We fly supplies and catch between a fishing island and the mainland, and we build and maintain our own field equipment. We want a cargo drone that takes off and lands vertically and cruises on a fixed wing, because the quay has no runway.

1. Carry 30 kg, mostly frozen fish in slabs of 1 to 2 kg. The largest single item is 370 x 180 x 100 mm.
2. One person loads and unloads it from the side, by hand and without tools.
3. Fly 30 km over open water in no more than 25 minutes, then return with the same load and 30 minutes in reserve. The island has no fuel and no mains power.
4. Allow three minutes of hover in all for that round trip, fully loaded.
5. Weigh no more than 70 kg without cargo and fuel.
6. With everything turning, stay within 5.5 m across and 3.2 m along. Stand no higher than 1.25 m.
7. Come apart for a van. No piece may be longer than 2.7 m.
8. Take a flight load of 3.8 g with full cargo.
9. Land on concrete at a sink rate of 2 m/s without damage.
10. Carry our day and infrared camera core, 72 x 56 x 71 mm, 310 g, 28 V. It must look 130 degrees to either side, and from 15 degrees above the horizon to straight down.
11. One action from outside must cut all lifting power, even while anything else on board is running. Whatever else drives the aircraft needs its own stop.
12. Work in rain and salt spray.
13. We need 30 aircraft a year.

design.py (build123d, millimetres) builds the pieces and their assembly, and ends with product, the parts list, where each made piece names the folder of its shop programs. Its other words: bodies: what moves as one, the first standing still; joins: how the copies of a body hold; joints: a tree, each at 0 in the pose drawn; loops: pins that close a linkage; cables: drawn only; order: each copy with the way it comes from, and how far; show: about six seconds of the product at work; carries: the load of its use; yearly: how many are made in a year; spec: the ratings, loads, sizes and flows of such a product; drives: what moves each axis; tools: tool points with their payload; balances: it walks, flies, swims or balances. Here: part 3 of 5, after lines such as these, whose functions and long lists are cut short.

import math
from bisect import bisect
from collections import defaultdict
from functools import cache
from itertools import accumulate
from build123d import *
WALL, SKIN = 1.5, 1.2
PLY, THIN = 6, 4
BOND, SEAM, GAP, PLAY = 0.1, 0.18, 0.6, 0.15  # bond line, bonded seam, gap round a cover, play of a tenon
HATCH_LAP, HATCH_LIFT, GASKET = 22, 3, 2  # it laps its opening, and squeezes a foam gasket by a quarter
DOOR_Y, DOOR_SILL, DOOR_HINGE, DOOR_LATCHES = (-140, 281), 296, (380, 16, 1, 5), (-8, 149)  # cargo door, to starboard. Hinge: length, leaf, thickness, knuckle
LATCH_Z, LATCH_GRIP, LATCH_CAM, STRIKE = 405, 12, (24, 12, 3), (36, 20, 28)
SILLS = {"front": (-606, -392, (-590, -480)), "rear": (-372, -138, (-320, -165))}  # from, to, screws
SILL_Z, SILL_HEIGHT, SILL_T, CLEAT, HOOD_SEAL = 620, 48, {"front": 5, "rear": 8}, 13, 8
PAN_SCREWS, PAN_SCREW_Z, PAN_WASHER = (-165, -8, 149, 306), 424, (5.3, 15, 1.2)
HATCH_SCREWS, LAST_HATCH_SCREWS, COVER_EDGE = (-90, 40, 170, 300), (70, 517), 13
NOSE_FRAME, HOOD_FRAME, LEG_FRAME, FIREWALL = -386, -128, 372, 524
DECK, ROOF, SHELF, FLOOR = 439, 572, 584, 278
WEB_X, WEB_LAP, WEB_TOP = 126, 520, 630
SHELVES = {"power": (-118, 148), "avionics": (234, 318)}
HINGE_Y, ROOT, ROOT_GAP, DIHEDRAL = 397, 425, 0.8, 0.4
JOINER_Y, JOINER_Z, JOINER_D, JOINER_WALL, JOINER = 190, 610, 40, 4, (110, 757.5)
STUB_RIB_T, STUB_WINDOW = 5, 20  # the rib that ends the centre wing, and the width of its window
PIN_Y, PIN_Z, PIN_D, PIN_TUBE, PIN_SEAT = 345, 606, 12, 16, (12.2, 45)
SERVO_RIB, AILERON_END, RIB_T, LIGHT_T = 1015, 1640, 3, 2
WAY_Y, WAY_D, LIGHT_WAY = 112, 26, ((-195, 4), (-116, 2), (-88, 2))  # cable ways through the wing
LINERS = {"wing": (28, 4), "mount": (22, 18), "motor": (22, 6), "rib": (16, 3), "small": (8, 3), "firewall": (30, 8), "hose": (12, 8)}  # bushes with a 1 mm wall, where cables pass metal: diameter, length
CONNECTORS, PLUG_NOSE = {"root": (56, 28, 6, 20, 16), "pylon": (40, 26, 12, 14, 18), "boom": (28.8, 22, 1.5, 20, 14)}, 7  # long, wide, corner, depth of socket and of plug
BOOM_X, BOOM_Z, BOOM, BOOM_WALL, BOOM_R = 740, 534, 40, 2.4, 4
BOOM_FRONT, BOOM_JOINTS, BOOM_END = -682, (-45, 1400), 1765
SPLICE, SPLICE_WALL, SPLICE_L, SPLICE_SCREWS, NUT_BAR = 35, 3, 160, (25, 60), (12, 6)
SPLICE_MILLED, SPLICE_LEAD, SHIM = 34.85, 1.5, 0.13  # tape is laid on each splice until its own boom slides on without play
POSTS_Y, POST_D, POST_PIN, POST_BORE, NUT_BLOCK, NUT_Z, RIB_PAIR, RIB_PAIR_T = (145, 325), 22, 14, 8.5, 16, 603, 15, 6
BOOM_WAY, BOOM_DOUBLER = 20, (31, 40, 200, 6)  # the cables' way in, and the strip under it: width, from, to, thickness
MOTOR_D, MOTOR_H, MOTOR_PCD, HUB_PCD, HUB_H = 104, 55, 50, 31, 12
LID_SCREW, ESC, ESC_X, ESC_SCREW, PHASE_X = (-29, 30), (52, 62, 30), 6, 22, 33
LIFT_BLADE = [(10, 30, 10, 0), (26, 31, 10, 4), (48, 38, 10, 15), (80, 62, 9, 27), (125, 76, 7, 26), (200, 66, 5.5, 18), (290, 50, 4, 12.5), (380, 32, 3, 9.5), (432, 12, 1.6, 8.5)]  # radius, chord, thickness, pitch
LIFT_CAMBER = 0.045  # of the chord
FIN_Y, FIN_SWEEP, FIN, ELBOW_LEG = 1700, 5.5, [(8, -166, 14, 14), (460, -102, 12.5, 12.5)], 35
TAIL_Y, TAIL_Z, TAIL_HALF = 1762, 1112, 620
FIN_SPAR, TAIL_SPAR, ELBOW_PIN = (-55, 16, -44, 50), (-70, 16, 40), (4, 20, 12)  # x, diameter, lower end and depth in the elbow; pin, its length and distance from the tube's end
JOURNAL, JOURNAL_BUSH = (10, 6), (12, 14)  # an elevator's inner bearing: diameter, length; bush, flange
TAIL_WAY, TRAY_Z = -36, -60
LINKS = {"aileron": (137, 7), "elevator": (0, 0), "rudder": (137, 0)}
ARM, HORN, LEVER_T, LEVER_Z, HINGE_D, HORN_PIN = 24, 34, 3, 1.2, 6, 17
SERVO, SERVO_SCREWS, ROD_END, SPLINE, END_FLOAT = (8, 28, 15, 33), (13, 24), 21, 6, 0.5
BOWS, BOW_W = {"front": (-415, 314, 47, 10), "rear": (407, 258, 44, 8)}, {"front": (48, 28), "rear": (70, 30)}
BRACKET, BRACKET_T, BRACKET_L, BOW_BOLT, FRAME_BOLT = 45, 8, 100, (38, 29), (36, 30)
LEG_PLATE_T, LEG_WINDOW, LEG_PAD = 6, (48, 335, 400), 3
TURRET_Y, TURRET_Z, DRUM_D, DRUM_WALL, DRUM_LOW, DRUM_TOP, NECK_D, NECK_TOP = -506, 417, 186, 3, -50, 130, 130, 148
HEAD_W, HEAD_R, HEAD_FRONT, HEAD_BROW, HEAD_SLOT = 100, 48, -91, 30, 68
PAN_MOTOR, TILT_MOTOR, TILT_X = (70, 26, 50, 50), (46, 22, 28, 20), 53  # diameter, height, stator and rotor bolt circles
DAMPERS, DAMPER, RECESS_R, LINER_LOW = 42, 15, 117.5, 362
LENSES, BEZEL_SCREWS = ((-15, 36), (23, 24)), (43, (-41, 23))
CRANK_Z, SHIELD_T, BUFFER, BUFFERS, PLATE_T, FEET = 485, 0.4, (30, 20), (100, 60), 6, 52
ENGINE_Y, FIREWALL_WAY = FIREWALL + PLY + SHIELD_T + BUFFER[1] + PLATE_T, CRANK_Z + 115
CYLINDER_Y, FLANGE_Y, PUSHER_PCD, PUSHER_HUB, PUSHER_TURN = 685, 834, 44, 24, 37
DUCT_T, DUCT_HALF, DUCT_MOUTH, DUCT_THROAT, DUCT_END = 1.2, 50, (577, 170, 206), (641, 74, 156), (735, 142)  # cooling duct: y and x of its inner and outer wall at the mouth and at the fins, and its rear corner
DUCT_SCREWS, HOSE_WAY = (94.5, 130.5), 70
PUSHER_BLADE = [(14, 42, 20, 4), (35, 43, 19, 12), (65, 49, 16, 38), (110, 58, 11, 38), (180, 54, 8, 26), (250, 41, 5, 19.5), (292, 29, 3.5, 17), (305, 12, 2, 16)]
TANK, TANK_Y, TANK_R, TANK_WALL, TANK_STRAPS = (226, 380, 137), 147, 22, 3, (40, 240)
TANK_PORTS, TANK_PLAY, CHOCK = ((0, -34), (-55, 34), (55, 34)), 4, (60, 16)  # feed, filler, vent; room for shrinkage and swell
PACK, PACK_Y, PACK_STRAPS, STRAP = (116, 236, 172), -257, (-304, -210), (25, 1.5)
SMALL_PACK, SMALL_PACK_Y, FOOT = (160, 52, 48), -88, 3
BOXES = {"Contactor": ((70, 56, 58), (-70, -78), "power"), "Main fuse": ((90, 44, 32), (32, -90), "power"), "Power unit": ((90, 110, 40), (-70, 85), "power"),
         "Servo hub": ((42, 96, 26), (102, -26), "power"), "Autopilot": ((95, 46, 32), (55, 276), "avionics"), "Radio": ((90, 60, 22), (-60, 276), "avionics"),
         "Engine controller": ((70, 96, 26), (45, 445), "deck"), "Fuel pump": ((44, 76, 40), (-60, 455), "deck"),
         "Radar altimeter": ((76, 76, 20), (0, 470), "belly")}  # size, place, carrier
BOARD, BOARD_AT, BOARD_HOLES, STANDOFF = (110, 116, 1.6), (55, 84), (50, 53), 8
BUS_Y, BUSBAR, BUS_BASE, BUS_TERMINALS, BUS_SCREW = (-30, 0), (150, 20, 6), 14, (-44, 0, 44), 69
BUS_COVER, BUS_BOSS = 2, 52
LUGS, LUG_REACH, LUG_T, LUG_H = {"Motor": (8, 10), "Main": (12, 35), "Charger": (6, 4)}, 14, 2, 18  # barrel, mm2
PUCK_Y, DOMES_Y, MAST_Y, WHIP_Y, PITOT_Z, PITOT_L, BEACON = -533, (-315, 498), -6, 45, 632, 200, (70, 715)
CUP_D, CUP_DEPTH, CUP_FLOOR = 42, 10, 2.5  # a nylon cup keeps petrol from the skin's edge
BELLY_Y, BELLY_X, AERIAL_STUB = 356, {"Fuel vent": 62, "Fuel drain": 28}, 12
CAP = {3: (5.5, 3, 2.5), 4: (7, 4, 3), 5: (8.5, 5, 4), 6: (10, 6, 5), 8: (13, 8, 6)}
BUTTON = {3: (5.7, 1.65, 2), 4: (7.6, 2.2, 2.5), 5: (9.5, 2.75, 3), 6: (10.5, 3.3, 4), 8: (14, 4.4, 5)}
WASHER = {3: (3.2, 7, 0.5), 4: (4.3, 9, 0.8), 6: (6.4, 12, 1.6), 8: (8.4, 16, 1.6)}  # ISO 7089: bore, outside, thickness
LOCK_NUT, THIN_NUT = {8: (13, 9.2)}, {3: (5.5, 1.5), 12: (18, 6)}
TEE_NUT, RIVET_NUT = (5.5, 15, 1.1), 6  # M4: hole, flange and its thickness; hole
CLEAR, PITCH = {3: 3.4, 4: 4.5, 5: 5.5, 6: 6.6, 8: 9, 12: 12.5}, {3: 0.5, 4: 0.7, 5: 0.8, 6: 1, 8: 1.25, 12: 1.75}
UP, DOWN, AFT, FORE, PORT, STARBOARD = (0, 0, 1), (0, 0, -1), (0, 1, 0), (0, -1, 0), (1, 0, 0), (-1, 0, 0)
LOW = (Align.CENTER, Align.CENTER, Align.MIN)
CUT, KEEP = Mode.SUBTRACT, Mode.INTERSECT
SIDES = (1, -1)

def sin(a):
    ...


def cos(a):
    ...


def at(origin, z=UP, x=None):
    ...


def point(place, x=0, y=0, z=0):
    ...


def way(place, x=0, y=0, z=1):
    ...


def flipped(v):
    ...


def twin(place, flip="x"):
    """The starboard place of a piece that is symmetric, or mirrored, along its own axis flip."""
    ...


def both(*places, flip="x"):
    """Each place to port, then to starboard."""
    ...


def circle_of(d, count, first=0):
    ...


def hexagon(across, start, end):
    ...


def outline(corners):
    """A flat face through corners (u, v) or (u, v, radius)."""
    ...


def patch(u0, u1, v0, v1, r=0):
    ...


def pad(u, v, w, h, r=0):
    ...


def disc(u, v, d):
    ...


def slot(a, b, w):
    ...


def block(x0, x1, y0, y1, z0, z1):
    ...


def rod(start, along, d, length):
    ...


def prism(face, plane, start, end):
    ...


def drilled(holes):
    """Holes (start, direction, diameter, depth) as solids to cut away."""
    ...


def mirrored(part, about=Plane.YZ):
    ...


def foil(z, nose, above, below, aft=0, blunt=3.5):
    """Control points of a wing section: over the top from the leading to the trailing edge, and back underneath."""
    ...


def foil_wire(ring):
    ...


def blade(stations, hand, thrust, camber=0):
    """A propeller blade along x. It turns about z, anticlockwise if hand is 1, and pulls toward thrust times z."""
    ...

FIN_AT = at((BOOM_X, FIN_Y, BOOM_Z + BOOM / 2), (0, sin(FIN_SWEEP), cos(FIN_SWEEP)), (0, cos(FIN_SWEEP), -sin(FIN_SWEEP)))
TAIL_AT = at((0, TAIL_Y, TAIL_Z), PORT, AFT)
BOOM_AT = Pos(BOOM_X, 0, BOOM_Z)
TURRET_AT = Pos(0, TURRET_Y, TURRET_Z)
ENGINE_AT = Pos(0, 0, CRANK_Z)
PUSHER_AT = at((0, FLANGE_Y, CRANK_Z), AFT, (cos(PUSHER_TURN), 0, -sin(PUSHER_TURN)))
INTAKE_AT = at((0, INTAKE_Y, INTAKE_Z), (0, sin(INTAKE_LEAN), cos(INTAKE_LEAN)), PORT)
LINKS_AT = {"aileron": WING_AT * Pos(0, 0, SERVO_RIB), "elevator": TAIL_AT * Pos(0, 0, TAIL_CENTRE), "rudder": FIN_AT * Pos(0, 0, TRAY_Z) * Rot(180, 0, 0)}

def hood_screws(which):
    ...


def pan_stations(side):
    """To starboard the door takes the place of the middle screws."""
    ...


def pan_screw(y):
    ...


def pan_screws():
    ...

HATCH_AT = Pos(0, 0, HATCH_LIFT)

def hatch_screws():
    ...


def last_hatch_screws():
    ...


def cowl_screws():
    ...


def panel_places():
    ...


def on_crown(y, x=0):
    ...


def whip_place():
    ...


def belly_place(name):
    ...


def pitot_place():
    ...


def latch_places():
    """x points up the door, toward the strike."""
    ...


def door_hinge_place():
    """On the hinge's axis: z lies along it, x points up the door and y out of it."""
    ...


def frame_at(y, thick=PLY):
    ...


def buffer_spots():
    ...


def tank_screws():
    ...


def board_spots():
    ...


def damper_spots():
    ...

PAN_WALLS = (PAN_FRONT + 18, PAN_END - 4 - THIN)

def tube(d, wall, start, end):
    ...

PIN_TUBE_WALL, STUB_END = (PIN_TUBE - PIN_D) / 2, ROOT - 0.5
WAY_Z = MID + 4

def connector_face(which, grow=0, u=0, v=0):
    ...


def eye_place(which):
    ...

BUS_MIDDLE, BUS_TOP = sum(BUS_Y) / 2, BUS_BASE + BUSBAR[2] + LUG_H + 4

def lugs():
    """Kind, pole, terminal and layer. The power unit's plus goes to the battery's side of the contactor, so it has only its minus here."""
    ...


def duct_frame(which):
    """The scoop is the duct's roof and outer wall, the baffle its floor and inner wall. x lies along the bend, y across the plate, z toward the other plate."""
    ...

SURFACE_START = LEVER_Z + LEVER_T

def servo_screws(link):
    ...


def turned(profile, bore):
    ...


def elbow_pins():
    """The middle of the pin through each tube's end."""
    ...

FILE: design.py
def elbow_places():
    """The sections of the corner between fin and tailplane, in the aircraft's frame."""
    leg = [FIN_AT * Pos(0, 0, FIN[1][0] + z) for z in (BOND, ELBOW_LEG / 2, ELBOW_LEG)]
    start = leg[-1]
    radius = TAIL_Z - start.position.Z
    places = [at((BOOM_X - radius * (1 - cos(a)), start.position.Y + (TAIL_Y - start.position.Y) * sin(a) ** 0.5 * a / 90, start.position.Z + radius * sin(a)),
                 (-sin(a), sin(FIN_SWEEP) * cos(a) * (1 - a / 90), cos(a) * cos(FIN_SWEEP * (1 - a / 90))), None) for a in range(15, 91, 15)]
    return [*leg, *(at(p.position, way(p), Vector(AFT) - way(p) * way(p).Y) for p in places), *(at((x, TAIL_Y, TAIL_Z), STARBOARD, AFT) for x in (TAIL_HALF + 27, TAIL_HALF + BOND))]


@cache
def make_elbow():
    places, ring = elbow_places(), foil(0, *FIN[1][1:])
    start, end = places[0], TAIL_AT * Pos(0, 0, TAIL_HALF + BOND)
    with BuildPart() as elbow:
        add(Solid.make_loft([foil_wire([point(p, q.X, q.Y) for q in ring]) for p in places]))
        add(Solid.make_loft([Wire([Edge.make_ellipse(20, 6.5, Plane(p * Pos(TAIL_WAY + 12, 0, z)))]) for p, z in zip(places, (-1, *[0] * (len(places) - 2), 1))]), mode=CUT)  # cable way
        add([rod(point(start, FIN_SPAR[0], 0, -1), way(start), FIN_SPAR[1] + BOND, FIN_SPAR[3] + 1.5), rod(point(end, TAIL_SPAR[0], 0, -1), way(end), TAIL_SPAR[1] + BOND, TAIL_SPAR[2] + 2)], mode=CUT)
        add([rod(point(p, z=-20), way(p), ELBOW_PIN[0], 40) for p in elbow_pins()], mode=CUT)
    return elbow.part


def make_starboard_elbow():
    return mirrored(make_elbow())


# ---------------------------------------------------------------- turret

MOTOR_FACE, AXLE_FACE, AXLE_D, AXLE_PCD = TILT_X + TILT_MOTOR[1], -(DRUM_D / 2 - 10), 20, 31
BEARING_X = -HEAD_W / 2


def drum_body(depth):
    r, neck = DRUM_D / 2 - depth, NECK_D / 2 - depth
    with BuildPart() as body:
        with BuildSketch(Plane.XZ):
            add(outline([(0, DRUM_LOW - depth), (r, DRUM_LOW - depth), (r, DRUM_TOP - 6 - depth, 22 - depth), (neck, DRUM_TOP + 4 - depth), (neck, NECK_TOP - 2 * depth), (0, NECK_TOP - 2 * depth)]))
        revolve(axis=Axis.Z)
    return body.part

def make_drum():
    with BuildPart() as drum:
        add([rod((MOTOR_FACE, 0, 0), PORT, TILT_MOTOR[0], 30), rod((BEARING_X - 8, 0, 0), STARBOARD, 46, 50)])
        add(drum_body(1), mode=KEEP)
        add(drum_body(0) - drum_body(DRUM_WALL))
        add(prism(patch(-HEAD_W / 2 - 2, HEAD_W / 2 + 2, DRUM_LOW - 20, HEAD_SLOT, 8), Plane.XZ, 40, DRUM_D), mode=CUT)
        add([rod((x, y, NECK_TOP), DOWN, d, 8) for x, y, d in ((0, 0, 12), *((x, y, CLEAR[4]) for x, y in circle_of(PAN_MOTOR[3], 4, 45)))], mode=CUT)
        add([rod((MOTOR_FACE + x, y, z), PORT, d, 30) for y, z in circle_of(TILT_MOTOR[2], 3, -90) for x, d in ((0, CLEAR[3]), (5, 6.5))], mode=CUT)
        add(prism(slot((0, 0), (0, 30), 7), Plane.YZ, MOTOR_FACE, MOTOR_FACE + 10), mode=CUT)  # cable way
        add([rod((0, 0, 0), STARBOARD, AXLE_D + 4.2, DRUM_D), rod((AXLE_FACE, 0, 0), STARBOARD, 40.6, 30), *(rod((AXLE_FACE, y, z), PORT, 2.3, 10) for y, z in circle_of(AXLE_PCD, 3, 90))], mode=CUT)
    return drum.part


def head_side(depth):
    r = HEAD_R - depth
    with BuildSketch() as side:
        Circle(r)
        add(outline([(0, r), (HEAD_FRONT + 26 + depth / 3, r, 12), (HEAD_FRONT - depth, HEAD_BROW - 1.9 * depth), (HEAD_FRONT - depth, -r), (0, -r)]))
    return side.face()


def bezel_spots():
    return [(s * BEZEL_SCREWS[0], z) for z in BEZEL_SCREWS[1] for s in SIDES]


def make_head():
    half = HEAD_W / 2
    with BuildPart() as head:
        add(prism(head_side(0), Plane.YZ, -half, half))
        add(prism(head_side(DRUM_WALL), Plane.YZ, -half + DRUM_WALL, half - DRUM_WALL), mode=CUT)
        add([prism(pad(x + math.copysign(1, x), z + math.copysign(0.5, z), 10, 11, 2), Plane.XZ, -HEAD_FRONT - 12, -HEAD_FRONT) for x, z in bezel_spots()])
        add([rod((half - 1, 0, 0), PORT, 36, TILT_X - half + 1), rod((-half, 0, 0), PORT, 40, 9)])
        add([rod((x, HEAD_FRONT, z), AFT, 2.3, 10) for x, z in bezel_spots()], mode=CUT)
        add([rod((0, y, z), PORT, d, HEAD_W) for y, z, d in ((0, 0, 7), *((y, z, CLEAR[3]) for y, z in circle_of(TILT_MOTOR[3], 3, 90)))], mode=CUT)
        add([rod((-half, 0, 0), PORT, 32.4, 7), rod((-half, 0, 0), PORT, 29, 10)], mode=CUT)  # a 6804 bearing is potted in here, in line with the axle
    return head.part


LENS_Z, CAMERA_SCREWS = -9, ((-30, 14), (30, -32))


def make_bezel():
    with BuildPart() as bezel:
        with BuildSketch():
            add(patch(-HEAD_W / 2, HEAD_W / 2, -HEAD_R, HEAD_BROW, 2))
            add([*(disc(x, z, CLEAR[3]) for x, z in (*bezel_spots(), *CAMERA_SCREWS)), *(disc(x, LENS_Z, d + 1) for x, d in LENSES)], mode=CUT)
        extrude(amount=LIGHT_T / 2, both=True)
    return bezel.part


def axle_profile():
    """Radius and distance from the flange's seat: journal for a 6804 bearing, shoulder, flange."""
    end, shoulder = AXLE_FACE - BEARING_X - 8, AXLE_FACE - BEARING_X
    return [(AXLE_D / 2 - 0.6, end), (AXLE_D / 2 - 0.01, end + 0.6), (AXLE_D / 2 - 0.01, shoulder), (AXLE_D / 2 + 2, shoulder), (AXLE_D / 2 + 2, 0), (20, 0), (20, 2.5), (19.5, 3)]


def axle_holes():
    return [((x, y, 3), DOWN, CLEAR[3], 4) for x, y in circle_of(AXLE_PCD, 3, 90)]


def make_tilt_axle():
    with BuildPart() as axle:
        add(turned(axle_profile(), 0))
        add(drilled(axle_holes()), mode=CUT)
    return axle.part


def make_damper_plate():
    with BuildPart() as plate:
        with BuildSketch():
            RectangleRounded(2 * DAMPERS + 18, 2 * DAMPERS + 18, 9)
            add([disc(0, 0, LINERS["rib"][0]), *(disc(x, y - TURRET_Y, CLEAR[4]) for x, y in damper_spots()), *(disc(x, y, CLEAR[4]) for x, y in circle_of(PAN_MOTOR[2], 4))], mode=CUT)
        extrude(amount=RIB_T / 2, both=True)
    return plate.part


# ---------------------------------------------------------------- bought parts

@cache
def make_cap_screw(d, length):
    head, high, key = CAP[d]
    with BuildPart() as screw:
        add(turned([(0.4 * d, -length), (d / 2, -length + 0.1 * d), (d / 2, 0), (head / 2, 0), (head / 2, 0.9 * high), (head / 2 - 0.1 * high, high)], 0))
        add(hexagon(key, 0.45 * high, high), mode=CUT)
    return screw.part


@cache
def make_button_screw(d, length):
    head, high, key = BUTTON[d]
    with BuildPart() as screw:
        add(turned([(0.4 * d, -length), (d / 2, -length + 0.1 * d), (d / 2, 0), (head / 2, 0), (head / 2, 0.15 * high), (0.38 * head, 0.68 * high), (0.62 * key, high)], 0))
        add(hexagon(key, 0.35 * high, high), mode=CUT)
    return screw.part


@cache
def make_tapping_screw(length):
    with BuildPart() as screw:
        add(turned([(0.3, -length), (1.45, 2.3 - length), (1.45, 0), (2.75, 0), (2.75, 1.3), (1.8, 2.4)], 0))
        add([block(-a, a, -b, b, 1.2, 2.4) for a, b in ((1.4, 0.35), (0.35, 1.4))], mode=CUT)
    return screw.part


def make_tee_nut():
    hole, flange, thick = TEE_NUT
    return turned([(hole / 2, thick - 5), (hole / 2, 0), (flange / 2, 0), (flange / 2, thick)], 4)  # without its prongs


def make_rivet_nut():
    with BuildPart() as nut:
        add(turned([(RIVET_NUT / 2 - 0.4, -10), (RIVET_NUT / 2, -9.6), (RIVET_NUT / 2, 0), (3.45, 0), (3.45, 0.5)], 4))  # without the collar that setting folds
        add(rod((0, 0, -5.5), UP, 4.7, 7), mode=CUT)
    return nut.part


def make_nut_plate():
    return turned([(7, 0), (7, 1), (3, 1), (3, 6)], 3)


def make_anchor_nut():
    return turned([(13, 0), (13, 1.5), (6.5, 1.5), (6.5, 10)], 8)


def make_shim():
    side = SPLICE_MILLED + 2 * SHIM
    with BuildPart() as shim:
        with BuildSketch(Plane.XZ.offset(3)):
            RectangleRounded(side, side, BOOM_R - 0.4)
            add(pad(0, 0, SPLICE, SPLICE, BOOM_R) & pad(0, 0, SPLICE_MILLED, SPLICE_MILLED), mode=CUT)
        extrude(amount=SPLICE_L / 2 - 7)
        add(drilled([((0, -y, -SPLICE), UP, CLEAR[5], SPLICE) for y in SPLICE_SCREWS]), mode=CUT)
    return shim.part


PLUG_RISE, PLUG_NECK = 3.4, 10  # a boom's connector lies above the nut bar; a pylon's plug reaches up between the ribs


def plug_nose(which, play):
    """Keyed by a groove in its upper side."""
    return connector_face(which, -2.5 - play) - pad(0, CONNECTORS[which][1] / 2 - 2.5, 3 + 2 * play, 4 + 2 * play)


@cache
def make_socket(which):
    """It lies below its mating face at z = 0."""
    depth = CONNECTORS[which][3]
    with BuildPart() as socket_body:
        add(prism(connector_face(which), Plane.XY, -depth, 0))
        add(prism(plug_nose(which, 0), Plane.XY, -PLUG_NOSE - 0.5, 0), mode=CUT)
        if which == "pylon":
            add(prism(disc(0, 0, BOOM_WAY - 2 * BOND), Plane.XY, -depth - BOOM_WALL - BOOM_DOUBLER[3] - 0.5, -depth))
    return socket_body.part


@cache
def make_plug(which):
    depth, bore = CONNECTORS[which][4], BOOM - 2 * (BOOM_WALL + BOND)
    with BuildPart() as plug:
        add(prism(pad(0, -PLUG_RISE, bore, bore, 2) if which == "boom" else connector_face(which), Plane.XY, 0, depth))
        add(prism(plug_nose(which, 0.3), Plane.XY, -PLUG_NOSE, 0))
        if which == "pylon":
            add(prism(disc(0, 0, WAY_D - 0.4) & pad(0, 0, WAY_D, 2 * (RIB_PAIR - BOND) - RIB_PAIR_T), Plane.XY, depth, depth + PLUG_NECK))
    return plug.part


def make_hinge_leaf(moving):
    """One leaf of the door's piano hinge; the fixed one has the pin."""
    length, leaf, thick, knuckle = DOOR_HINGE
    r, side, count = knuckle / 2, 1 if moving else -1, 19
    with BuildPart() as part:
        with BuildSketch():
            add([disc(0, 0, knuckle), patch(*sorted((0, side * leaf)), -r, thick - r)])
        extrude(amount=length / 2, both=True)
        add([block(-r - 0.2, r + 0.2, -knuckle, knuckle, length * (k / count - 0.5) - 0.1, length * ((k + 1) / count - 0.5) + 0.1) for k in range(not moving, count, 2)], mode=CUT)
        add(rod((0, 0, -length / 2), UP, 2 + 0.1 * moving, length), mode=CUT if moving else Mode.ADD)
    return part.part


@cache
def make_latch_body():
    with BuildPart() as body:
        add(turned([(5.5, 0.1 - LATCH_GRIP), (5.5, -10), (6, -10), (6, 0), (13, 0), (13, 1.5), (12, 2.5)], 6.1))
        add(block(3, 8, -8, -3, 2.5, 5))  # the wing's stop, both ways
    return body.part


@cache
def make_latch_wing():
    with BuildPart() as wing:
        add([prism(pad(0, 0, 24, 6, 2), Plane.XY, 2.6, 11), rod((0, 0, -LATCH_GRIP), UP, 6, LATCH_GRIP + 3), prism(pad(0, 0, 4.6, 4.6) & disc(0, 0, 6), Plane.XY, 0.1 - LATCH_GRIP - LATCH_CAM[2], -LATCH_GRIP)])
        add(rod((0, 0, -LATCH_GRIP - LATCH_CAM[2]), UP, 3, 10), mode=CUT)
    return wing.part


@cache
def make_latch_cam():
    reach, wide, thick = LATCH_CAM
    with BuildPart() as cam:
        with BuildSketch(Plane.XY.offset(-LATCH_GRIP)):
            add(slot((0, 0), (reach - wide / 2, 0), wide))
            add(pad(0, 0, 4.65, 4.65) & disc(0, 0, 6.05), mode=CUT)
        extrude(amount=-thick)
    return cam.part


@cache
def make_lug(which):
    barrel = LUGS[which][0]
    with BuildPart() as lug:
        with BuildSketch():
            add(slot((0, 0), (LUG_REACH, 0), 12.4))
            Circle(3.2, mode=CUT)
        extrude(amount=LUG_T)
        add(rod((LUG_REACH, 0, 0), UP, barrel, LUG_H))
    return lug.part


@cache
def make_nut(d, across, high):
    with BuildPart() as part:
        add(hexagon(across, 0, high if d in THIN_NUT else 0.74 * high))
        Cylinder(0.46 * across, high, align=LOW)
        Cylinder(d / 2, high, align=LOW, mode=CUT)
    return part.part


@cache
def make_ring(bore, outside, high, low=0):
    return tube(outside, (outside - bore) / 2, low, low + high)


@cache
def make_dowel(d, length):
    return turned([(0.4 * d, 0), (d / 2, 0.1 * d), (d / 2, length - 0.1 * d), (0.4 * d, length)], 0)


@cache
def make_spring_pin(d, length):
    with BuildPart() as pin:
        add(turned([(0.4 * d, -length), (d / 2, 0.45 - length), (d / 2, -0.45), (0.4 * d, 0)], 0.6 * d))
        add(block(-0.06 * d, 0.06 * d, -d, 0, -length, 0), mode=CUT)
    return pin.part


@cache
def make_threaded_rod(length):
    return turned([(1.15, -length), (1.5, -length + 0.35), (1.5, 0)], 0)


@cache
def make_bush():
    return turned([(3.7, -3), (4, -2.5), (4, 0), (6, 0), (6, 1)], HINGE_D + 0.05)


@cache
def make_journal_bush():
    seat, flange = (d / 2 for d in JOURNAL_BUSH)
    return turned([(seat - 0.3, -4), (seat, -3.5), (seat, 0), (flange, 0), (flange, 1)], JOURNAL[0] + 0.1)


@cache
def make_liner(which):
    d, length = LINERS[which]
    return tube(d - BOND, 1, -length / 2, length / 2)


def make_standoff():
    with BuildPart() as standoff:
        add(hexagon(5.5, 0, STANDOFF))
        Cylinder(1.5, STANDOFF, align=LOW, mode=CUT)
    return standoff.part


@cache
def make_rod_end():
    with BuildPart() as end:
        Cylinder(6, 4.5)
        add([rod((5, 0, 0), PORT, 4.4, 4), rod((8, 0, 0), PORT, 6.5, ROD_END - 8)])
        add(rod((ROD_END, 0, 0), STARBOARD, 3, 10), mode=CUT)
        add(turned([(3.3, -2.25), (4, -0.8), (4, 0.8), (3.3, 2.25)], 0), mode=CUT)
    return end.part


@cache
def make_rod_end_ball():
    return turned([(2.6, -3), (3.25, -2.25), (3.95, -0.8), (3.95, 0.8), (3.25, 2.25), (2.6, 3)], 3)


@cache
def make_servo_case():
    behind, ahead, thick, high = SERVO
    with BuildPart() as case:
        with BuildSketch():
            add(patch(-behind, ahead, -thick / 2, thick / 2, 2.5))
        extrude(amount=-high)
        add([rod((0, 0, 0), DOWN, 8.1, 6), *(rod((x, 0, 0), DOWN, 3, 7) for x in SERVO_SCREWS)], mode=CUT)
    return case.part


@cache
def make_servo_output():
    with BuildPart() as output:
        add([rod((0, 0, -5.95), UP, 8, 5.95 + RIB_T + LEVER_Z), hexagon(SPLINE, RIB_T + LEVER_Z, RIB_T + LEVER_Z + LEVER_T - 0.1)])
        add(rod((0, 0, -1.5), UP, 3, 12), mode=CUT)
    return output.part


@cache
def make_lift_stator():
    r = MOTOR_D / 2
    with BuildPart() as stator:
        add(turned([(r - 3, 0), (r - 1, 2), (r - 1, 8), (r - 8, 8), (r - 8, MOTOR_H - 12)], 16.1))
        add([*(rod((x, y, 0), UP, 6, 10) for x, y in circle_of(MOTOR_PCD, 4, 45)), rod((PHASE_X, 0, 0), UP, 18, 5)], mode=CUT)  # screws, and the leads' outlet
    return stator.part


@cache
def make_lift_bell():
    r, top = MOTOR_D / 2, MOTOR_H
    with BuildPart() as bell:
        with BuildSketch(Plane.XZ):
            add(outline([(0, 12), (8, 12), (8, top - 11.9), (r - 7, top - 11.9), (r - 7, 9), (r, 9), (r, top - 6), (r - 5, top - 2), (24, top - 2), (23, top), (4.95, top), (4.95, top + 10), (0, top + 10)]))
        revolve(axis=Axis.Z)
        add([rod((x, y, top), DOWN, 5, 11.5) for x, y in circle_of(HUB_PCD, 4)] + [rod((x, y, top), DOWN, 15, 13) for x, y in circle_of(70, 8, 22.5)], mode=CUT)
    return bell.part


def propeller(one, hub, high, bore, pcd, count):
    with BuildPart() as prop:
        Cylinder(hub / 2, high, align=LOW, rotation=(0, 0, 90))
        add([one.moved(Pos(0, 0, high / 2) * Rot(0, 0, a)) for a in (0, 180)])
        add([rod((x, y, -1), UP, d, high + 2) for x, y, d in ((0, 0, bore), *((x, y, 5.2) for x, y in circle_of(pcd, count)))], mode=CUT)
    return prop.part


@cache
def make_lift_propeller(hand):
    return propeller(blade(LIFT_BLADE, hand, 1, LIFT_CAMBER), 48, HUB_H, 10, HUB_PCD, 4)


def make_pusher():
    return propeller(blade(PUSHER_BLADE, 1, -1), 68, PUSHER_HUB, 12, PUSHER_PCD, 6)


def unit(size, fins=0):
    """A boxed unit that stands on z = 0, with a keyed socket on top."""
    with BuildPart() as box:
        Box(size[0], size[1], size[2] - 5, align=LOW)
        fillet(box.edges().filter_by(Axis.Z), 4)
        add(prism(pad(0, 0, size[0] / 2, size[1] / 3, 2), Plane.XY, size[2] - 5, size[2]))
        if fins:
            add([prism(pad(0, s * size[1] * (0.22 + 0.05 * k), size[0] - 12, 1.5), Plane.XY, size[2] - 5, size[2]) for s in SIDES for k in range(fins)])
    return box.part


def unit_screws(name):
    size = BOXES[name][0]
    return [(s * (size[0] / 2 - 8), s * (size[1] / 2 - 8)) for s in SIDES]


def make_box(name):
    """Two of its corners are feet; the altimeter, which hangs under the deck, has tapped holes in their place."""
    size, _, carrier = BOXES[name]
    with BuildPart() as box:
        add(unit(size, 5 * (name == "Power unit")))
        add([rod((x, y, 0), UP, 4 if carrier == "belly" else CLEAR[4], 8) for x, y in unit_screws(name)], mode=CUT)
        if carrier != "belly":
            add([prism(pad(x + math.copysign(4, x), y + math.copysign(4, y), 22, 22, 5), Plane.XY, FOOT, size[2]) for x, y in unit_screws(name)], mode=CUT)
    return box.part


@cache
def make_speed_controller():
    with BuildPart() as controller:
        add(unit(ESC, 4))
        add([rod((0, s * ESC_SCREW, 0), UP, 4, 8) for s in SIDES], mode=CUT)
    return controller.part


def make_pack(size, socket):
    with BuildPart() as pack:
        Box(*size, align=LOW)
        fillet(pack.edges(), 5)
        add(prism(pad(*socket, 3), Plane.XY, size[2], size[2] + 12))
    return pack.part


PACK_SOCKET, SMALL_PACK_SOCKET = (0, PACK[1] / 2 - 22, 50, 24), (-45, 18, 24, 7)


def make_strap(half, high, radius):
    """A webbing strap round a load and the deck under it, with its cam buckle."""
    top = DECK + THIN + high
    with BuildPart() as loop:
        with BuildSketch(Plane.XZ):
            for grow, mode in ((STRAP[1], Mode.ADD), (0, CUT)):
                add(outline([(half + grow, DECK - grow, 0.1 + grow), (half + grow, top + grow, radius + grow), (-half - grow, top + grow, radius + grow), (-half - grow, DECK - grow, 0.1 + grow)]), mode=mode)
        extrude(amount=STRAP[0] / 2, both=True)
        add(block(-20, 20, -15, 15, DECK - 8, DECK - 0.5))
    return loop.part


def make_hose_barb():
    with BuildPart() as barb:
        add([turned([(3, -16), (3.5, -11), (3, -11), (3, -TANK_WALL), (4.9, -TANK_WALL), (4.9, 0), (11, 0), (11, 3), (3, 3), *(p for z in (10, 15, 20) for p in ((3, z + 0.1), (3.5, z + 0.1), (3, z + 5)))], 0), hexagon(14, 2, 8)])
        Cylinder(2, 60, mode=CUT)
    return barb.part


def make_buffer(d, high, thread, depth, stud):
    with BuildPart() as part:
        Cylinder(d / 2, high, align=LOW)
        add([rod((0, 0, high), DOWN, thread, depth), *([] if stud else [rod((0, 0, 0), UP, thread, depth)])], mode=CUT)
        if stud:
            add(rod((0, 0, 0), DOWN, thread, stud))
    return part.part


def make_engine():
    """A two-stroke opposed twin of 183 cc with its generator, throttle body and silencers"""
    face, neck = ENGINE_Y, ENGINE_AT.inverse() * INTAKE_AT
    with BuildPart() as engine:
        add([rod((s * FEET, face, t * FEET), AFT, 17, 58) for s in SIDES for t in SIDES])
        add([rod((0, face + 6, 0), AFT, 124, 42), prism(pad(0, 0, 2 * FEET + 20, 2 * FEET + 20, 10), Plane.XZ, -face - 58, -face - 50), rod((0, face + 10, 0), AFT, 60, 60)])
        add([prism(pad(0, 0, 96, 92, 22), Plane.XZ, -CYLINDER_Y - 55, -face - 55), Solid.make_cone(44, 27, FLANGE_Y - 16 - CYLINDER_Y - 55, Plane((0, CYLINDER_Y + 55, 0), z_dir=AFT))])
        for s in SIDES:
            add([rod((0, CYLINDER_Y, 0), (s, 0, 0), 62, 150), rod((s * 148, CYLINDER_Y, 0), (s, 0, 0), 22, 30), rod((s * 168, CYLINDER_Y, 0), FORE, 14, 30)])
            add([prism(pad(CYLINDER_Y, 0, size, size, 14), Plane.YZ, s * x - 1.2, s * x + 1.2) for x, size in zip(range(72, 160, 9), (80, 88, *[96] * 6, 92, 84))])
            add([rod((s * 60, CYLINDER_Y, 0), DOWN, 24, 80), rod((s * 52, CYLINDER_Y - 62, -88), AFT, 52, 140), rod((s * 52, CYLINDER_Y + 70, -84), AFT, 20, 64)])
            add([rod((s * x, CYLINDER_Y, -DUCT_HALF), UP, 10, 2 * DUCT_HALF) for x in DUCT_SCREWS])
            add([rod((s * 52, CYLINDER_Y + 84, -84), AFT, 17, 60), *(rod((s * x, CYLINDER_Y, t * DUCT_HALF), (0, 0, -t), 4, 10) for x in DUCT_SCREWS for t in SIDES)], mode=CUT)
        add([rod(point(neck, z=14), way(neck, z=-1), 40, 190), block(-34, 34, -24, 24, -125, -70).moved(neck), block(34, 62, -18, 18, -118, -84).moved(neck)])
        add([rod((0, FLANGE_Y, 0), FORE, 25.1, 120), rod(point(neck, z=15), way(neck, z=-1), 32, 60), *(rod((s * FEET, face, t * FEET), AFT, 8, 18) for s in SIDES for t in SIDES)], mode=CUT)
    return engine.part


def make_crank():
    with BuildPart() as crank:
        add(turned([(12.5, -119.95), (12.5, -15.9), (26, -15.9), (32, -12), (32, 0), (5.95, 0), (5.95, 18)], 0))
        add([rod((x, y, 0), DOWN, 5, 12) for x, y in circle_of(PUSHER_PCD, 6)], mode=CUT)
    return crank.part


def make_air_filter():
    with BuildPart() as part:
        add(turned([(31, 0), (31, 5), (32.5, 5), (32.5, 13), (31, 13), (31, 18), (35, 18), (35, 24), (33.5, 24), (32.5, 52), (34, 52), (34, 57), (31, 60)], 0))
        add(rod((0, 0, 0), UP, 40, 50), mode=CUT)
        add([block(31.5, 36, -1, 1, 25, 51).moved(Rot(0, 0, a)) for a in range(0, 360, 12)], mode=CUT)
    return part.part


def make_gimbal_half(motor, rotor):
    """Fixed or turning part of a hollow-shaft gimbal actuator, from its mounting face at z = 0."""
    d, high, stator_pcd, rotor_pcd = motor
    count, thread, first = (4, 4, 45 * rotor) if motor is PAN_MOTOR else (3, 3, 90)
    with BuildPart() as half:
        add(turned([(d / 2 - 1, 0), (d / 2, 1), (d / 2, high / 2 - 0.05), *([(7, high / 2 - 0.05), (7, high / 2 + 3)] if rotor else [])], 7))
        if not rotor:
            add(rod((0, 0, high / 2), DOWN, 14.1, 3.2), mode=CUT)
        add([rod((x, y, 0), UP, thread, 7) for x, y in circle_of(rotor_pcd if rotor else stator_pcd, count, first)], mode=CUT)
    return half.part


def make_camera():
    with BuildPart() as camera:
        add([prism(pad(0, LENS_Z, 72, 56, 4), Plane.XY, -68, 0), *(rod((x, LENS_Z, 0), UP, d, 3) for x, d in LENSES)])
        add([*(rod((x, LENS_Z, 2), UP, d - 6, 2) for x, d in LENSES), *(rod((x, z, 0), DOWN, 3, 7) for x, z in CAMERA_SCREWS)], mode=CUT)
    return camera.part


def make_nose_camera():
    with BuildPart() as camera:
        with BuildSketch(Plane.YZ):
            add(outline([(-640, ROOF - 5), (-628, ROOF - 5), (-628, ROOF), (-604, ROOF), (-604, ROOF - 8), (-622, ROOF - 28, 3), (-640, ROOF - 22, 3)]))
        extrude(amount=11, both=True)
        add(rod((0, -639, ROOF - 15), FORE, 13, 7))
    return camera.part


def make_puck():
    return turned([(2.9, -AERIAL_STUB), (2.9, 0), (25, 0), (25, 9), (22, 13), (12, 15)], 0)


def make_dome():
    return turned([(2.9, -AERIAL_STUB), (2.9, 0), (35, 0), (35, 5), (31, 8), (29, 20), (24, 26), (12, 28)], 0)


def make_beacon():
    return turned([(20, 0), (20, 10), (17, 19), (9, 24)], 0)


def make_aerial(length):
    return turned([(6, -11), (6, 0), (8, 0), (8, 4), (5.5, 8), (5.5, 42), (6, 42), (6, 52), (5, 52), (4.5, 0.65 * length), (2, length)], 0)


def make_pitot():
    return turned([(4, -30), (4, 2.6), (9, 2.6), (9, 12), (4, 18), (4, PITOT_L - 6), (2, PITOT_L)], 2)


def make_light():
    return turned([(4, -14), (4, 1), (3, 3), (1.5, 4)], 0)


def make_panel_part(head, high, behind):
    return turned([(5.5, -behind), (5.5, -10), (6, -10), (6, 0), (head / 2, 0), (head / 2, 3), (high[0] / 2, 3), (high[0] / 2, high[1] - 1), (high[0] / 2 - 1, high[1])], 0)


def make_eye():
    with BuildPart() as eye:
        add(turned([(2.5, -8), (2.5, 0), (7, 0), (7, 3), (4, 5)], 0))
        with BuildSketch(Plane.YZ):
            add(disc(0, 12, 20))
            add(disc(0, 12, 11), mode=CUT)
        extrude(amount=2.5, both=True)
    return eye.part


# ---------------------------------------------------------------- putting it together

PLACES, BODIES, JOINS, GROUPS, JOINTS, LOOPS, DRIVES = defaultdict(list), {"airframe": []}, [], [], [], [], []
HAND = {1: "port", -1: "starboard"}
HOME = Location()


def xyz(v):
    return [round(c, 6) for c in Vector(v)]


class Bench:
    """One group as it is built: where each copy lies, the way it comes from and what it is joined to. All is given for the port side."""

    def __init__(self, name, side=0):
        self.name, self.side, self.steps = f"{HAND[side]} {name}" if side else name, side, []

    def handed(self, name):
        return f"{HAND[self.side].capitalize()} {name}"

    def seen(self, v):
        return xyz(flipped(v) if self.side < 0 else v)

    def lay(self, name, place=HOME, flip="y", body="airframe"):
        PLACES[name].append(twin(place, flip) if self.side < 0 else place)
        copy = f"{name}-{len(PLACES[name])}"
        if body != "airframe":
            BODIES.setdefault(body, []).append(copy)
        return copy

    def put(self, copies, comes=None, travel=0, **how):
        step = {"put": copies, **({"from": self.seen(comes), "travel": travel} if travel else {}), **how}
        self.steps.append(step)

    def fit(self, name, place=HOME, comes=None, travel=0, to=(), by="glue", **kind):
        copy = self.lay(name, place, **kind)
        self.put([copy], comes, travel)
        JOINS.extend([copy, other, by] for other in to)
        return copy

    def fasten(self, name, places, travel=0, to=(), by="glue", **kind):
        """Fasteners, each of which goes in along its own axis. Screws have a nylon locking patch and go in dry, since liquid thread locker cracks polycarbonate."""
        ways, copies = defaultdict(list), [self.lay(name, place, **kind) for place in places]
        for copy, place in zip(copies, places):
            ways[tuple(xyz(way(place)))].append(copy)
        for comes, alike in ways.items():
            self.put(alike, comes, travel or float(name.split("x")[-1]) + 2)
        JOINS.extend([copy, other, by] for copy in copies for other in to)
        return copies

    def take(self, group, comes, travel):
        GROUPS.append({"group": group.name, "steps": group.steps})
        self.put([f"@{group.name}"], comes, travel)

    def hinge(self, name, on, place, limits=None, **more):
        JOINTS.append({"name": name, "type": "hinge", "on": on, "moves": name, "at": self.seen(place.position), "axis": self.seen(way(place)), **({"range": limits} if limits else {}), **more})


def bond(copy, *others):
    JOINS.extend([copy, other, "glue"] for other in others)


def drive(joint, fixed, moving, rated, peak, speed):
    DRIVES.append({"joint": joint, "by": [fixed, moving], "rated": rated, "peak": peak, "speed": speed})


def under(place, spots, z):
    """Places for screws that go into a piece from its underside."""
    return [place * at((x, y, z), DOWN) for x, y in spots]


def over(place, spots, z):
    return [place * Pos(x, y, z) for x, y in spots]


def set_inserts(bench, holder, screws, d, lift=0):
    bench.fasten(f"Insert M{d}x8", [p * Pos(0, 0, -lift - WALL - 0.5) for p in screws], to=[holder], by="press")  # melted in


def panel_nut(bench, place, wall=WALL + 0.25, **kind):
    bench.fasten("Thin nut M12", [place * at((0, 0, -wall), DOWN)], 45, **kind)


def box_place(name):
    _, (x, y), on = BOXES[name]
    return at((x, y, DECK), DOWN, AFT) if on == "belly" else Pos(x, y, (DECK if on == "deck" else SHELF) + THIN)


def fit_boxes(bench, carrier, plate):
    """Each box comes off from above, the altimeter from below."""
    for name in (name for name, box in BOXES.items() if box[2] == carrier):
        place, spots = box_place(name), unit_screws(name)
        if carrier != "belly":
            bench.fasten("Tee nut", under(place, spots, -THIN), 6, [plate], "press")  # held by its prongs
        bench.fit(name, place, way(place), 20)
        bench.fasten(*(("Button screw M4x10", under(place, spots, -THIN)) if carrier == "belly" else ("Button screw M4x8", over(place, spots, FOOT))))


BARBS_AT = [at((x, TANK_Y + TANK[1] / 2, DECK + TANK[2] / 2 + z), AFT) for x, z in TANK_PORTS]
BOARD_Z, BUS_Z = SHELF + THIN + STANDOFF, SHELF + THIN + BUS_BASE
ROOT_PLUG_AT, PYLON_PLUG_AT = at((ROOT, WAY_Y, WAY_Z), PORT, AFT), at((BOOM_X, WAY_Y, BOOM_Z + BOOM / 2 + CONNECTORS["pylon"][3]), UP, AFT)
SPLICES_AT = [BOOM_AT * Pos(0, joint, 0) * Rot(0, 0, turn) for joint, turn in zip(BOOM_JOINTS, (0, 180))]
BOOM_PLUGS_AT = [place * at((0, -SPLICE_L / 2, PLUG_RISE), FORE, PORT) for place in SPLICES_AT]


def lug_place(pole, k, layer):
    """Up to two lugs lie on each terminal, turned away from each other."""
    return Pos(BUS_TERMINALS[k], BUS_Y[pole], BUS_Z + BUSBAR[2] + layer * LUG_T) * Rot(0, 0, 180 * layer)


def build_shelf(which, webs):
    bench = Bench(f"{which} shelf")
    shelf = bench.fit(f"{which.capitalize()} shelf", Pos(0, 0, SHELF + THIN / 2), to=webs)
    fit_boxes(bench, which, shelf)
    if which == "power":
        bench.fit("Busbar base", Pos(0, 0, SHELF + THIN), UP, 20, [shelf])
        for y in BUS_Y:
            bench.fit("Busbar", Pos(0, y, BUS_Z + BUSBAR[2] / 2), UP, 20)
        bench.fasten("Tapping screw 2.9x13", [Pos(s * BUS_SCREW, y, BUS_Z + BUSBAR[2]) for y in BUS_Y for s in SIDES])
        for kind, *where in lugs():
            bench.fasten(f"{kind} lug", [lug_place(*where)], 25)
        terminals = [lug_place(pole, k, sum(lug[1:3] == (pole, k) for lug in lugs())) for pole in (0, 1) for k in range(3)]
        bench.fasten("Washer M6", terminals, 20)
        bench.fasten("Cap screw M6x12", [p * Pos(0, 0, WASHER[6][2]) for p in terminals], 30)
        bench.fit("Busbar cover", Pos(0, 0, SHELF + THIN), UP, 40)
        bench.fasten("Tapping screw 2.9x9.5", [Pos(s * BUS_BOSS, BUS_MIDDLE, SHELF + THIN + BUS_TOP + BUS_COVER) for s in SIDES], 12)
        bench.fasten("Standoff", over(HOME, board_spots(), SHELF + THIN), 10)
        bench.fasten("Button screw M3x8", under(HOME, board_spots(), SHELF))
        bench.fit("Power board", Pos(*BOARD_AT, BOARD_Z), UP, 20)
        bench.fasten("Cap screw M3x5", over(HOME, board_spots(), BOARD_Z + BOARD[2]))
    return bench


def build_engine():
    bench, face = Bench("engine"), at((0, ENGINE_Y, CRANK_Z), AFT, PORT)
    engine, crank = bench.lay("Engine", ENGINE_AT), bench.lay("Crankshaft", PUSHER_AT, body="pusher")
    bench.put([engine, crank])
    for side in SIDES:
        duct, head = Bench(f"{HAND[side]} duct"), ENGINE_AT * Rot(0, 90 - 90 * side, 0)
        baffle = duct.fit("Cooling baffle", head * duct_frame("baffle").location)
        duct.fit("Cooling scoop", head * duct_frame("scoop").location, way(head), 110, [baffle], "weld")
        bench.take(duct, FORE, 170)
        bench.fasten("Button screw M4x8", [head * at((x, CYLINDER_Y, t * (DUCT_HALF + DUCT_T)), (0, 0, t)) for x in DUCT_SCREWS for t in SIDES])
    bench.fit("Engine plate", face * Pos(0, 0, -PLATE_T / 2), FORE, 20)
    bench.fasten("Cap screw M8x20", under(face, [(s * FEET, t * FEET) for s in SIDES for t in SIDES], -PLATE_T))
    bench.hinge("pusher", "airframe", PUSHER_AT)
    drive("pusher", engine, crank, 16, 17, 39000)
    return bench, engine

def build_turret():
    head, tilt = Bench("turret head"), {"body": "turret tilt"}
    rotor_at, stator_at, front = (TURRET_AT * at(*p) for p in (((TILT_X, 0, 0), PORT, AFT), ((MOTOR_FACE, 0, 0), STARBOARD, AFT), ((0, HEAD_FRONT, 0), FORE, PORT)))
    shell_copy = head.fit("Turret head", TURRET_AT, **tilt)
    motor = [head.lay("Tilt stator", stator_at, body="turret pan"), head.lay("Tilt rotor", rotor_at, **tilt)]
    head.put(motor, PORT, 20)
    head.fasten("Cap screw M3x12", under(rotor_at, circle_of(TILT_MOTOR[3], 3, 90), HEAD_W / 2 - DRUM_WALL - TILT_X), **tilt)
    seat = TURRET_AT * at((BEARING_X, 0, 0), PORT)
    rings = [head.lay("Bearing inner ring", seat, body="turret pan"), head.lay("Bearing outer ring", seat, **tilt)]
    head.put(rings, STARBOARD, 12)
    bond(rings[1], shell_copy)
    camera = Bench("camera")
    camera.fit("Camera", front, **tilt)
    camera.fit("Bezel", front * Pos(0, 0, 1), FORE, 10, **tilt)
    camera.fasten("Button screw M3x8", over(front, CAMERA_SCREWS, 2), **tilt)
    head.take(camera, FORE, 75)
    head.fasten("Tapping screw 2.9x9.5", over(front, bezel_spots(), 2), 12, **tilt)
    head.hinge("turret tilt", "turret pan", TURRET_AT * at((0, 0, 0), PORT), [-20, 90])
    drive("turret tilt", *motor, 0.5, 1, 60)

    bench, pan, neck = Bench("turret"), {"body": "turret pan"}, TURRET_AT * Pos(0, 0, NECK_TOP)
    bench.fit("Turret drum", TURRET_AT, **pan)
    motor = [bench.lay("Pan stator", neck * at((0, 0, PAN_MOTOR[1]), DOWN, PORT)), bench.lay("Pan rotor", neck, **pan)]
    bench.put(motor, UP, 20)
    bench.fasten("Cap screw M4x12", under(neck, circle_of(PAN_MOTOR[3], 4, 45), -2 * DRUM_WALL), **pan)
    bench.take(head, DOWN, 110)
    bench.fasten("Cap screw M3x10", under(stator_at, circle_of(TILT_MOTOR[2], 3, 90), -5), **pan)
    flange = TURRET_AT * at((AXLE_FACE, 0, 0), STARBOARD, FORE)
    bench.fit("Tilt axle", flange, STARBOARD, 55, [rings[0]], **pan)
    bench.fasten("Tapping screw 2.9x9.5", over(flange, circle_of(AXLE_PCD, 3, 90), 3), 12, **pan)
    bench.hinge("turret pan", "airframe", TURRET_AT, [-150, 150])
    JOINTS.insert(-1, JOINTS.pop())
    drive("turret pan", *motor, 0.8, 1.6, 60)
    return bench


def fit_leg(bench, which, frame):
    y, top, _, thick = BOWS[which]
    heel = Pos(0, NOSE_FRAME, top) * Rot(0, 0, 180) if which == "front" else Pos(0, LEG_FRAME + PLY, top)
    plate_y = NOSE_FRAME + PLY if which == "front" else LEG_FRAME - LEG_PLATE_T
    bench.fit(f"{which.capitalize()} leg plate", frame_at(plate_y, LEG_PLATE_T), way(heel, 0, -1, 0), 10, [frame])
    bench.fit("Leg bracket", heel * Pos(0, 0, LEG_PAD), way(heel, 0, 1, 0), 10)
    bench.fasten("Button screw M8x35", [heel * at((s * FRAME_BOLT[0], BRACKET_T, FRAME_BOLT[1]), AFT) for s in SIDES])
    for name, depth in (("Washer M8", 0), ("Lock nut M8", WASHER[8][2])):
        bench.fasten(name, [heel * at((s * FRAME_BOLT[0], -PLY - LEG_PLATE_T - depth, FRAME_BOLT[1]), FORE) for s in SIDES], 18)
    bench.fit("Leg pad", heel * Pos(0, 0, LEG_PAD / 2), DOWN, 20)
    bench.fit(f"{which.capitalize()} bow", Pos(0, y, 0), DOWN, 20)
    bench.fasten("Button screw M8x35", under(HOME, [(s * BOW_BOLT[0], y) for s in SIDES], top - thick))
    bench.fasten("Lock nut M8", over(HOME, [(s * BOW_BOLT[0], y) for s in SIDES], top + LEG_PAD + BRACKET_T), 20)
    bench.fasten("Tie-down eye", [Pos(0, y, 0) * p for p in both(eye_place(which))], 12)


LATCHES = ("front latch", "rear latch")


def fit_door(bench, pan):
    """It is bonded to its hinge, and hangs open by itself once both latches are turned."""
    group, moving, hinge = Bench("cargo door"), {"body": "cargo door"}, door_hinge_place()
    door = group.fit("Cargo door", **moving)
    _, leaf, thick, knuckle = DOOR_HINGE
    folded = round(180 + 2 * math.degrees(math.atan((knuckle / 2 - thick) / leaf)), 1)
    group.hinge("cargo door", "airframe", hinge, [0, folded], after=dict.fromkeys(LATCHES, 90), holds_by=["Latch cam-1", "Door strike-1"])
    for name, place in zip(LATCHES, latch_places()):
        latch = [group.lay("Latch body", place, **moving), group.lay("Latch wing", place, body=name)]
        group.put(latch, way(place), 20)
        panel_nut(group, place, **moving)
        group.fit("Latch cam", place, way(place, z=-1), 10, body=name)
        group.fasten("Button screw M3x8", under(place, [(0, 0)], -LATCH_GRIP - LATCH_CAM[2]), body=name)
        group.hinge(name, "cargo door", place, [0, 90], holds_by=latch)
    bench.take(group, STARBOARD, 40)
    leaves = [bench.lay("Fixed hinge leaf", hinge), bench.lay("Door hinge leaf", hinge, **moving)]
    bench.put(leaves, way(hinge, 0, 1, 0), 10)
    bond(leaves[0], pan)
    bond(leaves[1], door)


def build_pan():
    """It stays on the aircraft; cargo goes in by the door."""
    floor = Bench("cargo floor")
    boards = [floor.fit("Cargo floor", Pos(0, 0, FLOOR + THIN / 2))]
    boards += [floor.fit(name, frame_at(y, THIN), comes, 10, boards[:1]) for name, y, comes in zip(("Front pan wall", "Rear pan wall"), PAN_WALLS, (FORE, AFT))]
    bench = Bench("cargo pan")
    pan = bench.fit("Cargo pan")
    bench.fasten("Short aerial", [whip_place()], 14)
    panel_nut(bench, whip_place())
    bench.take(floor, UP, 200)
    bond(pan, *boards)
    bench.fasten("Pan washer", pan_screws(), 5, [pan])  # they spread each screw's load over the rim
    fit_door(bench, pan)
    return bench


def build_tank():
    bench = Bench("tank")
    tray = bench.fit("Tank tray", Pos(0, 0, DECK - THIN / 2))
    for t in SIDES:
        bench.fit("Tank chock", Pos(0, TANK_Y + t * TANK[1] / 2, DECK) * Rot(0, 0, 90 - 90 * t), UP, 20, [tray])
    tank = bench.fit("Fuel tank", Pos(0, TANK_Y, DECK + TANK[2] / 2), UP, 40)
    bench.fasten("Hose barb", BARBS_AT, 18, [tank], "weld")  # spin-welded
    for y in TANK_STRAPS:
        tie_down(bench, "Tank strap", y, [tank], -THIN)
    return bench


def build_back():
    bench = Bench("back")
    back = bench.fit("Back")
    for y, screw in zip(HATCH_SCREWS, hatch_screws()):
        for side, seat in zip(SIDES, both(screw)):
            set_inserts(bench, bench.fit("Hatch cleat", Pos(0, y - side * HATCH_SCREWS[1], 0) * Rot(0, 0, 90 - 90 * side), DOWN, 30, [back]), [seat], 4, HATCH_LIFT)
    set_inserts(bench, bench.fit("Rear hatch cleat", HOME, DOWN, 30, [back]), last_hatch_screws(), 4, HATCH_LIFT)
    bench.fit("Hatch gasket", HOME, UP, 20, [back])
    return bench, back


def build_hatch():
    bench = Bench("hatch")
    hatch = bench.fit("Hatch", HATCH_AT)
    bench.fasten("Long aerial", [HATCH_AT * on_crown(MAST_Y) * Pos(0, 0, SEAM)], 14)  # on a bed of sealant
    panel_nut(bench, HATCH_AT * on_crown(MAST_Y))
    bench.fasten("Satellite aerial", [HATCH_AT * on_crown(DOMES_Y[1])], 14, [hatch])
    return bench


def build_hood():
    bench = Bench("hood")
    hood = bench.fit("Hood")
    for name, place, travel in (("Compass puck", on_crown(PUCK_Y), 14), ("Satellite aerial", on_crown(DOMES_Y[0]), 14), ("Pitot tube", pitot_place(), 35)):
        bench.fasten(name, [place], travel, [hood])
    return bench


def build_fuselage(bench):
    deck = bench.fit("Deck", Pos(0, 0, DECK + THIN / 2))
    webs = [bench.fit("Web", Plane.YZ.offset(s * WEB_X).location, UP, 20, [deck]) for s in SIDES]
    frames = [bench.fit("Hood frame", frame_at(HOOD_FRAME), UP, 200, [deck, *webs]), bench.fit("Nose frame", frame_at(NOSE_FRAME), FORE, 20, [deck, *webs])]
    roof = bench.fit("Turret roof", Pos(0, 0, ROOF + THIN / 2), FORE, 20, frames[1:2])
    bench.fit("Hood seal", frame_at(HOOD_FRAME - HOOD_SEAL, HOOD_SEAL), FORE, 10, frames[:1])
    bench.fit("Battery rim", Pos(0, SMALL_PACK_Y, DECK + THIN), UP, 250, [deck])
    bench.fasten("Tee nut", over(HOME, tank_screws(), DECK + THIN), 6, [deck], "press")
    frames.append(bench.fit("Leg frame", frame_at(LEG_FRAME), AFT, 170, [deck, *webs]))
    for carrier in ("belly", "deck"):
        fit_boxes(bench, carrier, deck)
    for which in SHELVES:
        bench.take(build_shelf(which, webs), UP, 150)
    tubes = [bench.fit(name, at((0, y, z), PORT, AFT), PORT, 600, webs) for name, y, z in (("Wing sleeve", JOINER_Y, JOINER_Z), ("Pin tube", PIN_Y, PIN_Z))]
    bench.take(build_tank(), DOWN, 160)
    bench.fasten("Button screw M4x10", under(HOME, tank_screws(), DECK - THIN))
    for y in DOOR_LATCHES:
        bench.fit("Door strike", Pos(0, y - DOOR_LATCHES[0], 0), DOWN, 20, [deck])

    wall, studs = Bench("firewall"), [at((x, FIREWALL + PLY + SHIELD_T, z), AFT) for x, z in buffer_spots()]
    frames.append(wall.fit("Firewall", frame_at(FIREWALL), to=[deck, *webs]))
    wall.fit("Heat shield", frame_at(FIREWALL + PLY, SHIELD_T), AFT, 20)
    line_hole(wall, "firewall", at((0, FIREWALL + PLY / 2, FIREWALL_WAY), AFT), frames[-1])
    line_hole(wall, "hose", at((HOSE_WAY, FIREWALL + PLY / 2, FIREWALL_WAY), AFT), frames[-1])
    wall.fasten("Anchor nut", [p * at((0, 0, -SHIELD_T - PLY), DOWN) for p in studs], 15, frames[-1:])
    wall.fasten("Engine mount", studs, 22)  # each turns out from the engine's side
    bench.take(wall, AFT, 20)
    group, engine = build_engine()
    bench.take(group, AFT, 40)
    bench.fasten("Cap screw M8x12", [p * Pos(0, 0, BUFFER[1] + PLATE_T) for p in studs])

    plate = ROOF + THIN + DAMPER
    bench.fasten("Turret damper", over(HOME, damper_spots(), ROOF + THIN), 10)
    bench.fasten("Washer M4", under(HOME, damper_spots(), ROOF), 5)
    bench.fasten("Button screw M4x8", under(HOME, damper_spots(), ROOF - WASHER[4][2]))
    middle = Pos(0, TURRET_Y, plate + RIB_T / 2)
    line_hole(bench, "rib", middle, bench.fit("Damper plate", middle, UP, 20))
    bench.fasten("Button screw M4x6", over(HOME, damper_spots(), plate + RIB_T))
    bench.fit("Recess liner", HOME, DOWN, 30, [roof, frames[1]])
    bench.take(build_turret(), DOWN, 260)
    bench.fasten("Button screw M4x8", over(Pos(0, TURRET_Y, 0), circle_of(PAN_MOTOR[2], 4), plate + RIB_T))
    bench.fit("Nose camera", HOME, DOWN, 10, [roof])
    for which, frame in zip(BOWS, frames[1:]):
        fit_leg(bench, which, frame)

    skins = []
    for side in SIDES:
        half = Bench("fittings", side)
        half.steps = bench.steps
        for y in pan_stations(side):
            set_inserts(half, half.fit("Pan cleat", Pos(0, y - side * PAN_SCREWS[1], 0), DOWN, 20, [deck]), [pan_screw(y)], 5)
        cleat_copy = half.fit(half.handed("cowl cleat"), HOME, AFT, 10, frames[3:], flip="x")
        set_inserts(half, cleat_copy, cowl_screws(), 4)
        group = Bench("side", side)
        skins.append(group.fit(group.handed("side"), flip="x", to=[*frames, deck, roof]))
        for which in SILLS:
            set_inserts(group, group.fit(group.handed(f"{which} sill"), HOME, STARBOARD, 30, skins[-1:], flip="x"), hood_screws(which), 4)
        *switches, filler = (twin(place, "y") for place in panel_places())
        for name, place in ({name: belly_place(name) for name in BELLY_X} if side > 0 else dict(zip(("Arming plug", "Ignition switch", "Master switch"), switches))).items():
            group.fasten(name, [place], 45)
            panel_nut(group, place)
        if side < 0:
            group.fasten("Filler cup", [filler], 20, skins[-1:])
            group.fasten("Fuel filler", [filler * Pos(0, 0, -CUP_DEPTH)], 45)
            panel_nut(group, filler, CUP_DEPTH + CUP_FLOOR)
        half.take(group, PORT, 450)
        end_rib = half.fit("Stub rib", Plane.YZ.offset(STUB_END - STUB_RIB_T / 2).location, PORT, 10, tubes, flip="z")
        half.fit("Root socket", ROOT_PLUG_AT, PORT, 25, [end_rib], flip="x")
        skins.append(half.fit(half.handed("stub"), HOME, DOWN, 40, [end_rib], flip="x"))
        skins.append(end_rib)
    bond(skins[0], skins[3])
    group, back = build_back()
    bench.take(group, UP, 150)
    bond(back, *skins, frames[0], *frames[2:])
    return engine


def tie_down(bench, name, y, loads, z=0):
    strap_copy = bench.lay(name, Pos(0, y, z))
    bench.put([strap_copy], in_place="threaded")
    JOINS.extend([strap_copy, load, "tie"] for load in loads)  # drawn tight by its cam buckle


def pivots(link):
    """The ball on the servo's arm and the one on the horn."""
    ahead, drop = LINKS[link]
    return [point(LINKS_AT[link], x, y, SURFACE_START + 3) for x, y in ((-ahead, -drop - ARM), (0, -HORN))]


def servo_place(link):
    ahead, drop = LINKS[link]
    return LINKS_AT[link] * Pos(-ahead, -drop, -RIB_T - JOURNAL[1] * (link == "elevator")) * Rot(0, 0, 180)


def fit_servo(bench, link):
    """A servo with its arm, on the rib or tray that the bench holds."""
    name, frame, (ahead, drop) = f"{HAND[bench.side]} {link}", LINKS_AT[link], LINKS[link]
    moving, shaft = {"body": f"{name} servo"}, frame * Pos(-ahead, -drop, 0)
    servo = [bench.lay("Servo case", servo_place(link)), bench.lay("Servo output", servo_place(link), **moving)]
    bench.put(servo, way(frame, z=-1), 40)
    bench.fasten("Cap screw M3x8", over(frame, servo_screws(link), 0))
    bench.fit("Servo arm", shaft * Pos(0, 0, LEVER_Z + LEVER_T / 2), way(frame), 10, flip="z", **moving)
    bench.fasten("Washer M3", [shaft * Pos(0, 0, SURFACE_START)], 5, **moving)
    bench.fasten("Cap screw M3x8", [shaft * Pos(0, 0, SURFACE_START + WASHER[3][2])], **moving)
    bench.hinge(name, "airframe", frame, [-20, 20] if link == "aileron" else [-25, 25])
    bench.hinge(f"{name} servo", "airframe", shaft)
    drive(name, *servo, 4, 5.6, 250)  # 2.8 and 4 N m at the servo, through the levers


def fit_pushrod(bench, link):
    name, axis, (a, b) = f"{HAND[bench.side]} {link}", way(LINKS_AT[link]), pivots(link)
    group, length, along = Bench(f"{link} pushrod", bench.side), 110, (b - a).normalized()
    group.fit(f"Pushrod M3x{length}", at((a + b) / 2 + along * (length / 2), along), body=f"{name} rod")
    ends = ((at(a, axis, along), f"{name} servo"), (at(b, axis, -along), name))
    for place, body in ends:
        group.fasten("Thin nut M3", [place * at((ROD_END + THIN_NUT[3][1], 0, 0), STARBOARD)], 12, body=f"{name} rod")
        group.put([group.lay("Rod end", place, body=f"{name} rod"), group.lay("Rod end ball", place, body=body)], way(place, -1, 0, 0), 10)
    bench.take(group, axis, 8)
    for place, body in ends:
        bench.fasten("Washer M3", [place * Pos(0, 0, 3)], 5, body=body)  # it keeps the link on if its ball wears out
        bench.fasten("Cap screw M3x10", [place * Pos(0, 0, 3 + WASHER[3][2])], body=body)
    bench.hinge(f"{name} rod", f"{name} servo", ends[0][0])
    LOOPS.append({"between": [f"{name} rod", name], "at": bench.seen(b), "axis": bench.seen(axis)})


def liner_name(which):
    return "Hose bush" if which == "hose" else f"{which.capitalize()} cable bush"


def line_hole(bench, which, place, holder):
    bench.fasten(liner_name(which), [place], LINERS[which][1] + 2, [holder])


def hinge_rib(name, side, place, bush, link=None, to=(), cable_way=()):
    bench = Bench(name.lower(), side)
    copy = bench.fit(name, place, flip="z", to=to)
    if cable_way:
        line_hole(bench, cable_way[0], place * Pos(*cable_way[1:]), copy)
    bench.fasten("Hinge bush", [bush], 6, [copy], "press")
    if link:
        fit_servo(bench, link)
    return bench, copy
